Laboratories that study plating, corrosion, annealing and surface chemistry need small, identical samples of the copper found under the wiring of integrated circuits. They ask for a copper-coated silicon chip: a flat, single-use sample with one clean copper face. A user lifts it with tweezers, lays it in a sample holder and touches the copper with probes, or clamps a plating cell onto it.

The copper must stay on, stay copper when heated, and be electrically separate from the silicon. The chip meets argon plasma, nitrogen, isopropanol and acid copper sulphate solution. It must not foul a high-vacuum chamber.

The maker is a precision cutting shop that can cut and clean brittle materials. It has no vacuum coating plant, and its thinnest metal coat is 8 µm.

| Need | Target or limit |
|---|---|
| Yearly volume | 5,000 |
| Holder pocket | 10.2 to 10.5 mm square, corners relieved |
| Plating cell seal, centred on the pocket | 8 mm outside diameter, with at least 0.5 mm of copper beyond it |
| Thickness, to pass under the holder's clip | 0.6 mm at most |
| Probe load at the centre, chip resting on two ledges 9 mm apart | 4 N |
| Copper thickness, to represent a seed layer | 150 nm at most |
| Sheet resistance | 1 Ω/sq at most |
| Copper to silicon | No direct-current path; 15 nF at most |
| Roughness under the metal | 1 nm at most |
| Anneal in vacuum | 1 hour at 450 °C, with no mixing of the copper and no peeling in a tape pull |
| Chamber pressure | 1e-8 mbar, after a bake at 120 °C |

# The design

**What the holder and the laboratory ask for**

The chip has no moving parts, so three questions settle it: what outline suits both the pocket and the plating seal, what thickness survives the probes yet passes the clip, and what lies between copper and silicon. The worst mechanical load given is the 4 N probe head pressing mid-span on the two ledges. The worst case for the films is the hour at 450 °C.

**1. One solid plate, with nothing glued on**

I could bond a thin coated piece to a stiffer carrier. The adhesive would have to survive 450 °C and release no gas at 1e-8 mbar, and the joint could trap air. A single plate of crystal silicon avoids both problems. It needs no hole or fastener, because the holder locates it.

**2. A 10.0 mm square, held to ±0.1 mm**

- The largest chip, 10.1 mm, enters the smallest pocket, 10.2 mm, with 0.1 mm of total play.
- The smallest chip, 9.9 mm, can sit (10.5 − 9.9)/2 = 0.3 mm off centre in the largest pocket. The copper beyond the seal is then 4.95 − 4.0 − 0.3 = 0.65 mm.
- In that position the chip still overlaps the farther ledge by 0.15 mm.

A 9.5 mm chip would enter more easily. In the large pocket it could move 0.5 mm off centre, leaving 4.75 − 4.0 − 0.5 = 0.25 mm outside the seal, which is too little. The corners stay sharp, since the pocket corners are relieved and straight cuts produce them directly.

**3. The thickness of a standard 100 mm wafer**

The clip sets a ceiling of 0.6 mm and the probes set a floor. I treat the load as acting across the full chip width: the bending moment is 4 × 9/4 = 9 N·mm.

- A 0.2 mm plate sees 9/(10 × 0.2²/6) = 135 MPa. I allow 90 MPa, which is 0.6 of an assumed fracture strength of 150 MPa, so it fails.
- A standard 150 mm wafer is 0.675 mm thick and does not pass the clip. Grinding it down would add an operation on a coated wafer.
- A standard 100 mm wafer is 0.525 ±0.020 mm. At its thinnest and narrowest it sees 9/(9.9 × 0.505²/6) = 21 MPa.

The 100 mm wafer fits between the limits without grinding, so its thickness becomes the chip's thickness.

**4. Oxide first, to isolate the metal**

Metal laid directly on silicon has a direct-current path into it. Silicon dioxide grown from the wafer blocks that path and withstands the anneal, which a polymer insulator would be unlikely to do.

The capacitance limit sets its thickness. With a relative permittivity of 3.9 and a 10.1 mm chip, 200 nm of oxide gives about 17.6 nF, which is too much. I choose 300 nm ±10%. At 270 nm the value is 3.9 × 8.85e-12 × 1.02e-4/270e-9 = 13.0 nF.

**5. Tantalum between oxide and copper**

Copper sticks poorly to oxide, so it needs an intermediate layer. Titanium grips oxide well, but it forms compounds with copper during a hot anneal. Tantalum bonds to the oxide, is wetted by copper and does not mix with it.

I choose 50 nm ±10%. As an estimate still to be tested, 35 nm on oxide should hold copper back for an hour at 600 °C. The thinnest layer here is 45 nm, and I rate the stack to 500 °C in vacuum.

**6. A copper film of 100 nm**

A sputtered film this thin conducts worse than bulk copper because of its grain boundaries. I plan on up to 8.5 µΩ·cm, about five times the bulk value.

- 50 nm could reach 8.5e-8/50e-9 = 1.7 Ω/sq, above the limit.
- 200 nm exceeds the ceiling for a seed layer.
- 100 nm ±10% gives at most 8.5e-8/90e-9 = 0.94 Ω/sq.

The copper is left as sputtered. Polishing or wiping so thin a film would damage the face the user is buying. The smoothness comes from the silicon beneath, which is ordered polished to 0.5 nm.

**7. Coat the wafer, then cut it**

The alternative is to cut bare chips and coat each one. Metal could then wrap onto the edges and bridge the oxide, and thousands of small pieces would need loading and masking. Cutting a coated wafer leaves four edges of bare silicon, with the films ending flush at them.

Scribing and snapping would avoid a saw cut, but a break can wander from its line. A diamond saw holds the ±0.1 mm more surely. It needs straight cuts right across the wafer, which suits a plain square with no chamfers.

**Bought in**

The shop cannot make films this thin, so it buys the complete coated wafer: 100 mm across, p-type, (100) orientation, polished on the front, with oxide, tantalum and copper as above. The order also asks for oxide on the back and protective resist over the copper.

Nine cuts each way at a 10.04 mm pitch, inside a 5 mm scrap rim, give 52 whole chips. One per wafer is used up in tests, so 5,000 chips need 5,000/51, rounded up to 99 wafers.

**Making the chip**

1. Check the wafer's thickness, film and roughness records against the order.
2. Mount the wafer on dicing tape with the copper up and the resist in place.
3. Saw both ways with a diamond blade. The 0.04 mm difference between pitch and chip side is the allowance for the cut.
4. Lift the chips off the tape and strip the resist in acetone, then isopropanol.
5. Dry with filtered nitrogen. Neither face is ground, etched or wiped.
6. Test one chip per wafer for sheet resistance, insulation, edge condition, adhesion and anneal.
7. Bag the rest in clean air.

**Putting it to use**

There is nothing to assemble. The user grips two opposite edges with soft tweezers, lays the oxide back on the holder with the copper up, and then brings down the clip, probes or plating cell.

**Check against the brief**

| Target | Verdict |
|---|---|
| 5,000 a year | Met if no more than 49 chips a year are lost in cutting: 99 wafers yield 5,049 after test pieces. Higher losses need a further wafer |
| Pocket 10.2 to 10.5 mm | Met for chips cut square: at least 0.1 mm total play |
| 0.5 mm of copper beyond the seal | Met: 0.65 mm at the worst offset |
| 0.6 mm thick at most | Met: 0.545 mm, plus under 0.001 mm of films |
| 4 N on ledges | Met by calculation: 21 MPa averaged across the width; even doubled near the needles it is about 43 MPa, against 90 MPa |
| Copper 150 nm at most | Met as ordered: 110 nm at most |
| 1 Ω/sq at most | To be tested: estimated at 0.94 Ω/sq at most |
| Capacitance 15 nF at most | Met by calculation: 13.0 nF |
| No direct-current path | To be tested on each wafer, with dry, clean edges |
| Roughness 1 nm at most | To be tested: ordered at 0.5 nm |
| 1 hour at 450 °C, no mixing or peeling | To be tested: rated to 500 °C in vacuum |
| 1e-8 mbar after a 120 °C bake | To be tested: no polymer is built in, but all resist must be gone |
| Argon plasma, nitrogen, isopropanol, acid copper sulphate | To be tested: plasma and the acid bath can both thin the copper, so exposure times need limits |

**Weak spots that remain**

- The edges are bare. Plating liquid, a metal clip or a metal pocket wall touching them can join copper to silicon. The seal must keep liquid inside, and insulation measurements need an insulating pocket and clip. The buyer has yet to say what the holder is made of.
- Sharp silicon corners chip if the part is dropped or levered out.
- The plating cell's clamping force is not given, so its effect on the chip stays open until the buyer states it. On the ledges, with the same doubling near the needles, the chip reaches the 90 MPa allowance at about 4 × 90/43 = 8 N at the centre, so a harder clamp needs a flat support under the back.
- The copper is unprotected once the resist is off. It tarnishes, and it oxidises quickly in air from about 100 °C, so the 500 °C rating applies only in vacuum.
- The film quality rests on the wafer supplier. The shop can reject a poor wafer but cannot repair one.

design.py (build123d, millimetres) builds the pieces and their assembly, and ends with product, the parts list, where each made piece names the folder of its shop programs. Its other words: bodies: what moves as one, the first standing still; order: each copy with the way it comes from, and how far; carries: the load of its use; yearly: how many are made in a year; spec: the ratings, loads, sizes and flows of such a product; tolerances: datums, sizes and fits that matter, by piece.

FILE: design.py
"""Copper-coated silicon chip: copper on tantalum on thermal oxide on p-type (100) silicon."""
from build123d import *


SIDE = 10.0  # fits a 10 mm sample holder
THICKNESS = 0.525  # that of a SEMI M1 100 mm wafer
SIDE_TOL = 0.1  # plus or minus
THICKNESS_TOL = 0.02  # plus or minus, SEMI M1

# The chip is diced from a wafer that is bought coated, so its three films run out to the edges.
OXIDE_NM = 300  # insulates the metal from the silicon
TANTALUM_NM = 50  # bonds the copper to the oxide and bars its diffusion
COPPER_NM = 100  # the working face, left as sputtered
FILM_TOL = 0.1  # plus or minus, as a share of each film
POLISH_RA_NM = 0.5  # of the silicon under the films

SILICON_DENSITY = 2.33e-3  # g/mm3; the films add only 0.2 mg
RANGE_C = [15, 500]  # storage to vacuum anneal
PROBE_NEWTONS = 4  # four-point probe head on the copper


def make_chip():
    """Square die with sharp, bare, diamond-sawn edges: back on z = 0, copper face up."""
    with BuildPart() as chip:
        with BuildSketch():
            Rectangle(SIDE, SIDE)
        extrude(amount=THICKNESS)
    return chip.part


if __name__ == "__main__":
    chip = make_chip()
    assembly = Compound(children=[
        Location((0, 0, 0)) * chip,  # Chip-1
    ])

product = {
    "name": "Copper-coated silicon wafer chip",
    "yearly": 5000,
    # Only the front is copper; the back is oxide and the four edges are bare silicon
    "pieces": {"Chip": {"folder": "chip", "material": "crystal silicon", "finish": "#493d29 copper"}},
    "bodies": {"chip": ["Chip-1"]},
    "order": [{"put": ["Chip-1"]}],
    "carries": [{"on": ["Chip-1"], "newtons": PROBE_NEWTONS}],
    "tolerances": {"Chip": {
        "datums": [[0, 0, 0], [0, -SIDE / 2, THICKNESS / 2], [-SIDE / 2, 0, THICKNESS / 2]],
        "features": [
            {"at": [0, 0, THICKNESS], "place": THICKNESS_TOL},
            {"at": [0, SIDE / 2, THICKNESS / 2], "place": SIDE_TOL},
            {"at": [SIDE / 2, 0, THICKNESS / 2], "place": SIDE_TOL},
        ],
    }},
    "spec": {
        "size": [SIDE, SIDE, THICKNESS],
        "grams": round(SIDE * SIDE * THICKNESS * SILICON_DENSITY, 3),
        # The back rests on the holder, which is a customary size with no standard
        "mates": [["Chip-1", "10 x 10 mm sample holder", [0, 0, 0], [0, 0, -1]]],
        "vacuum": ["Chip-1"],
        # Ratings hold in vacuum, and are estimated from a like stack with 35 nm of tantalum
        "mbar": 1e-9,
        "bake_c": 150,
        "range_c": RANGE_C,
        "celsius": RANGE_C,
        "wetted": ["Chip-1"],
        "meets": ["Ar plasma", "N2", "isopropanol", "copper sulphate plating bath"],
    },
}
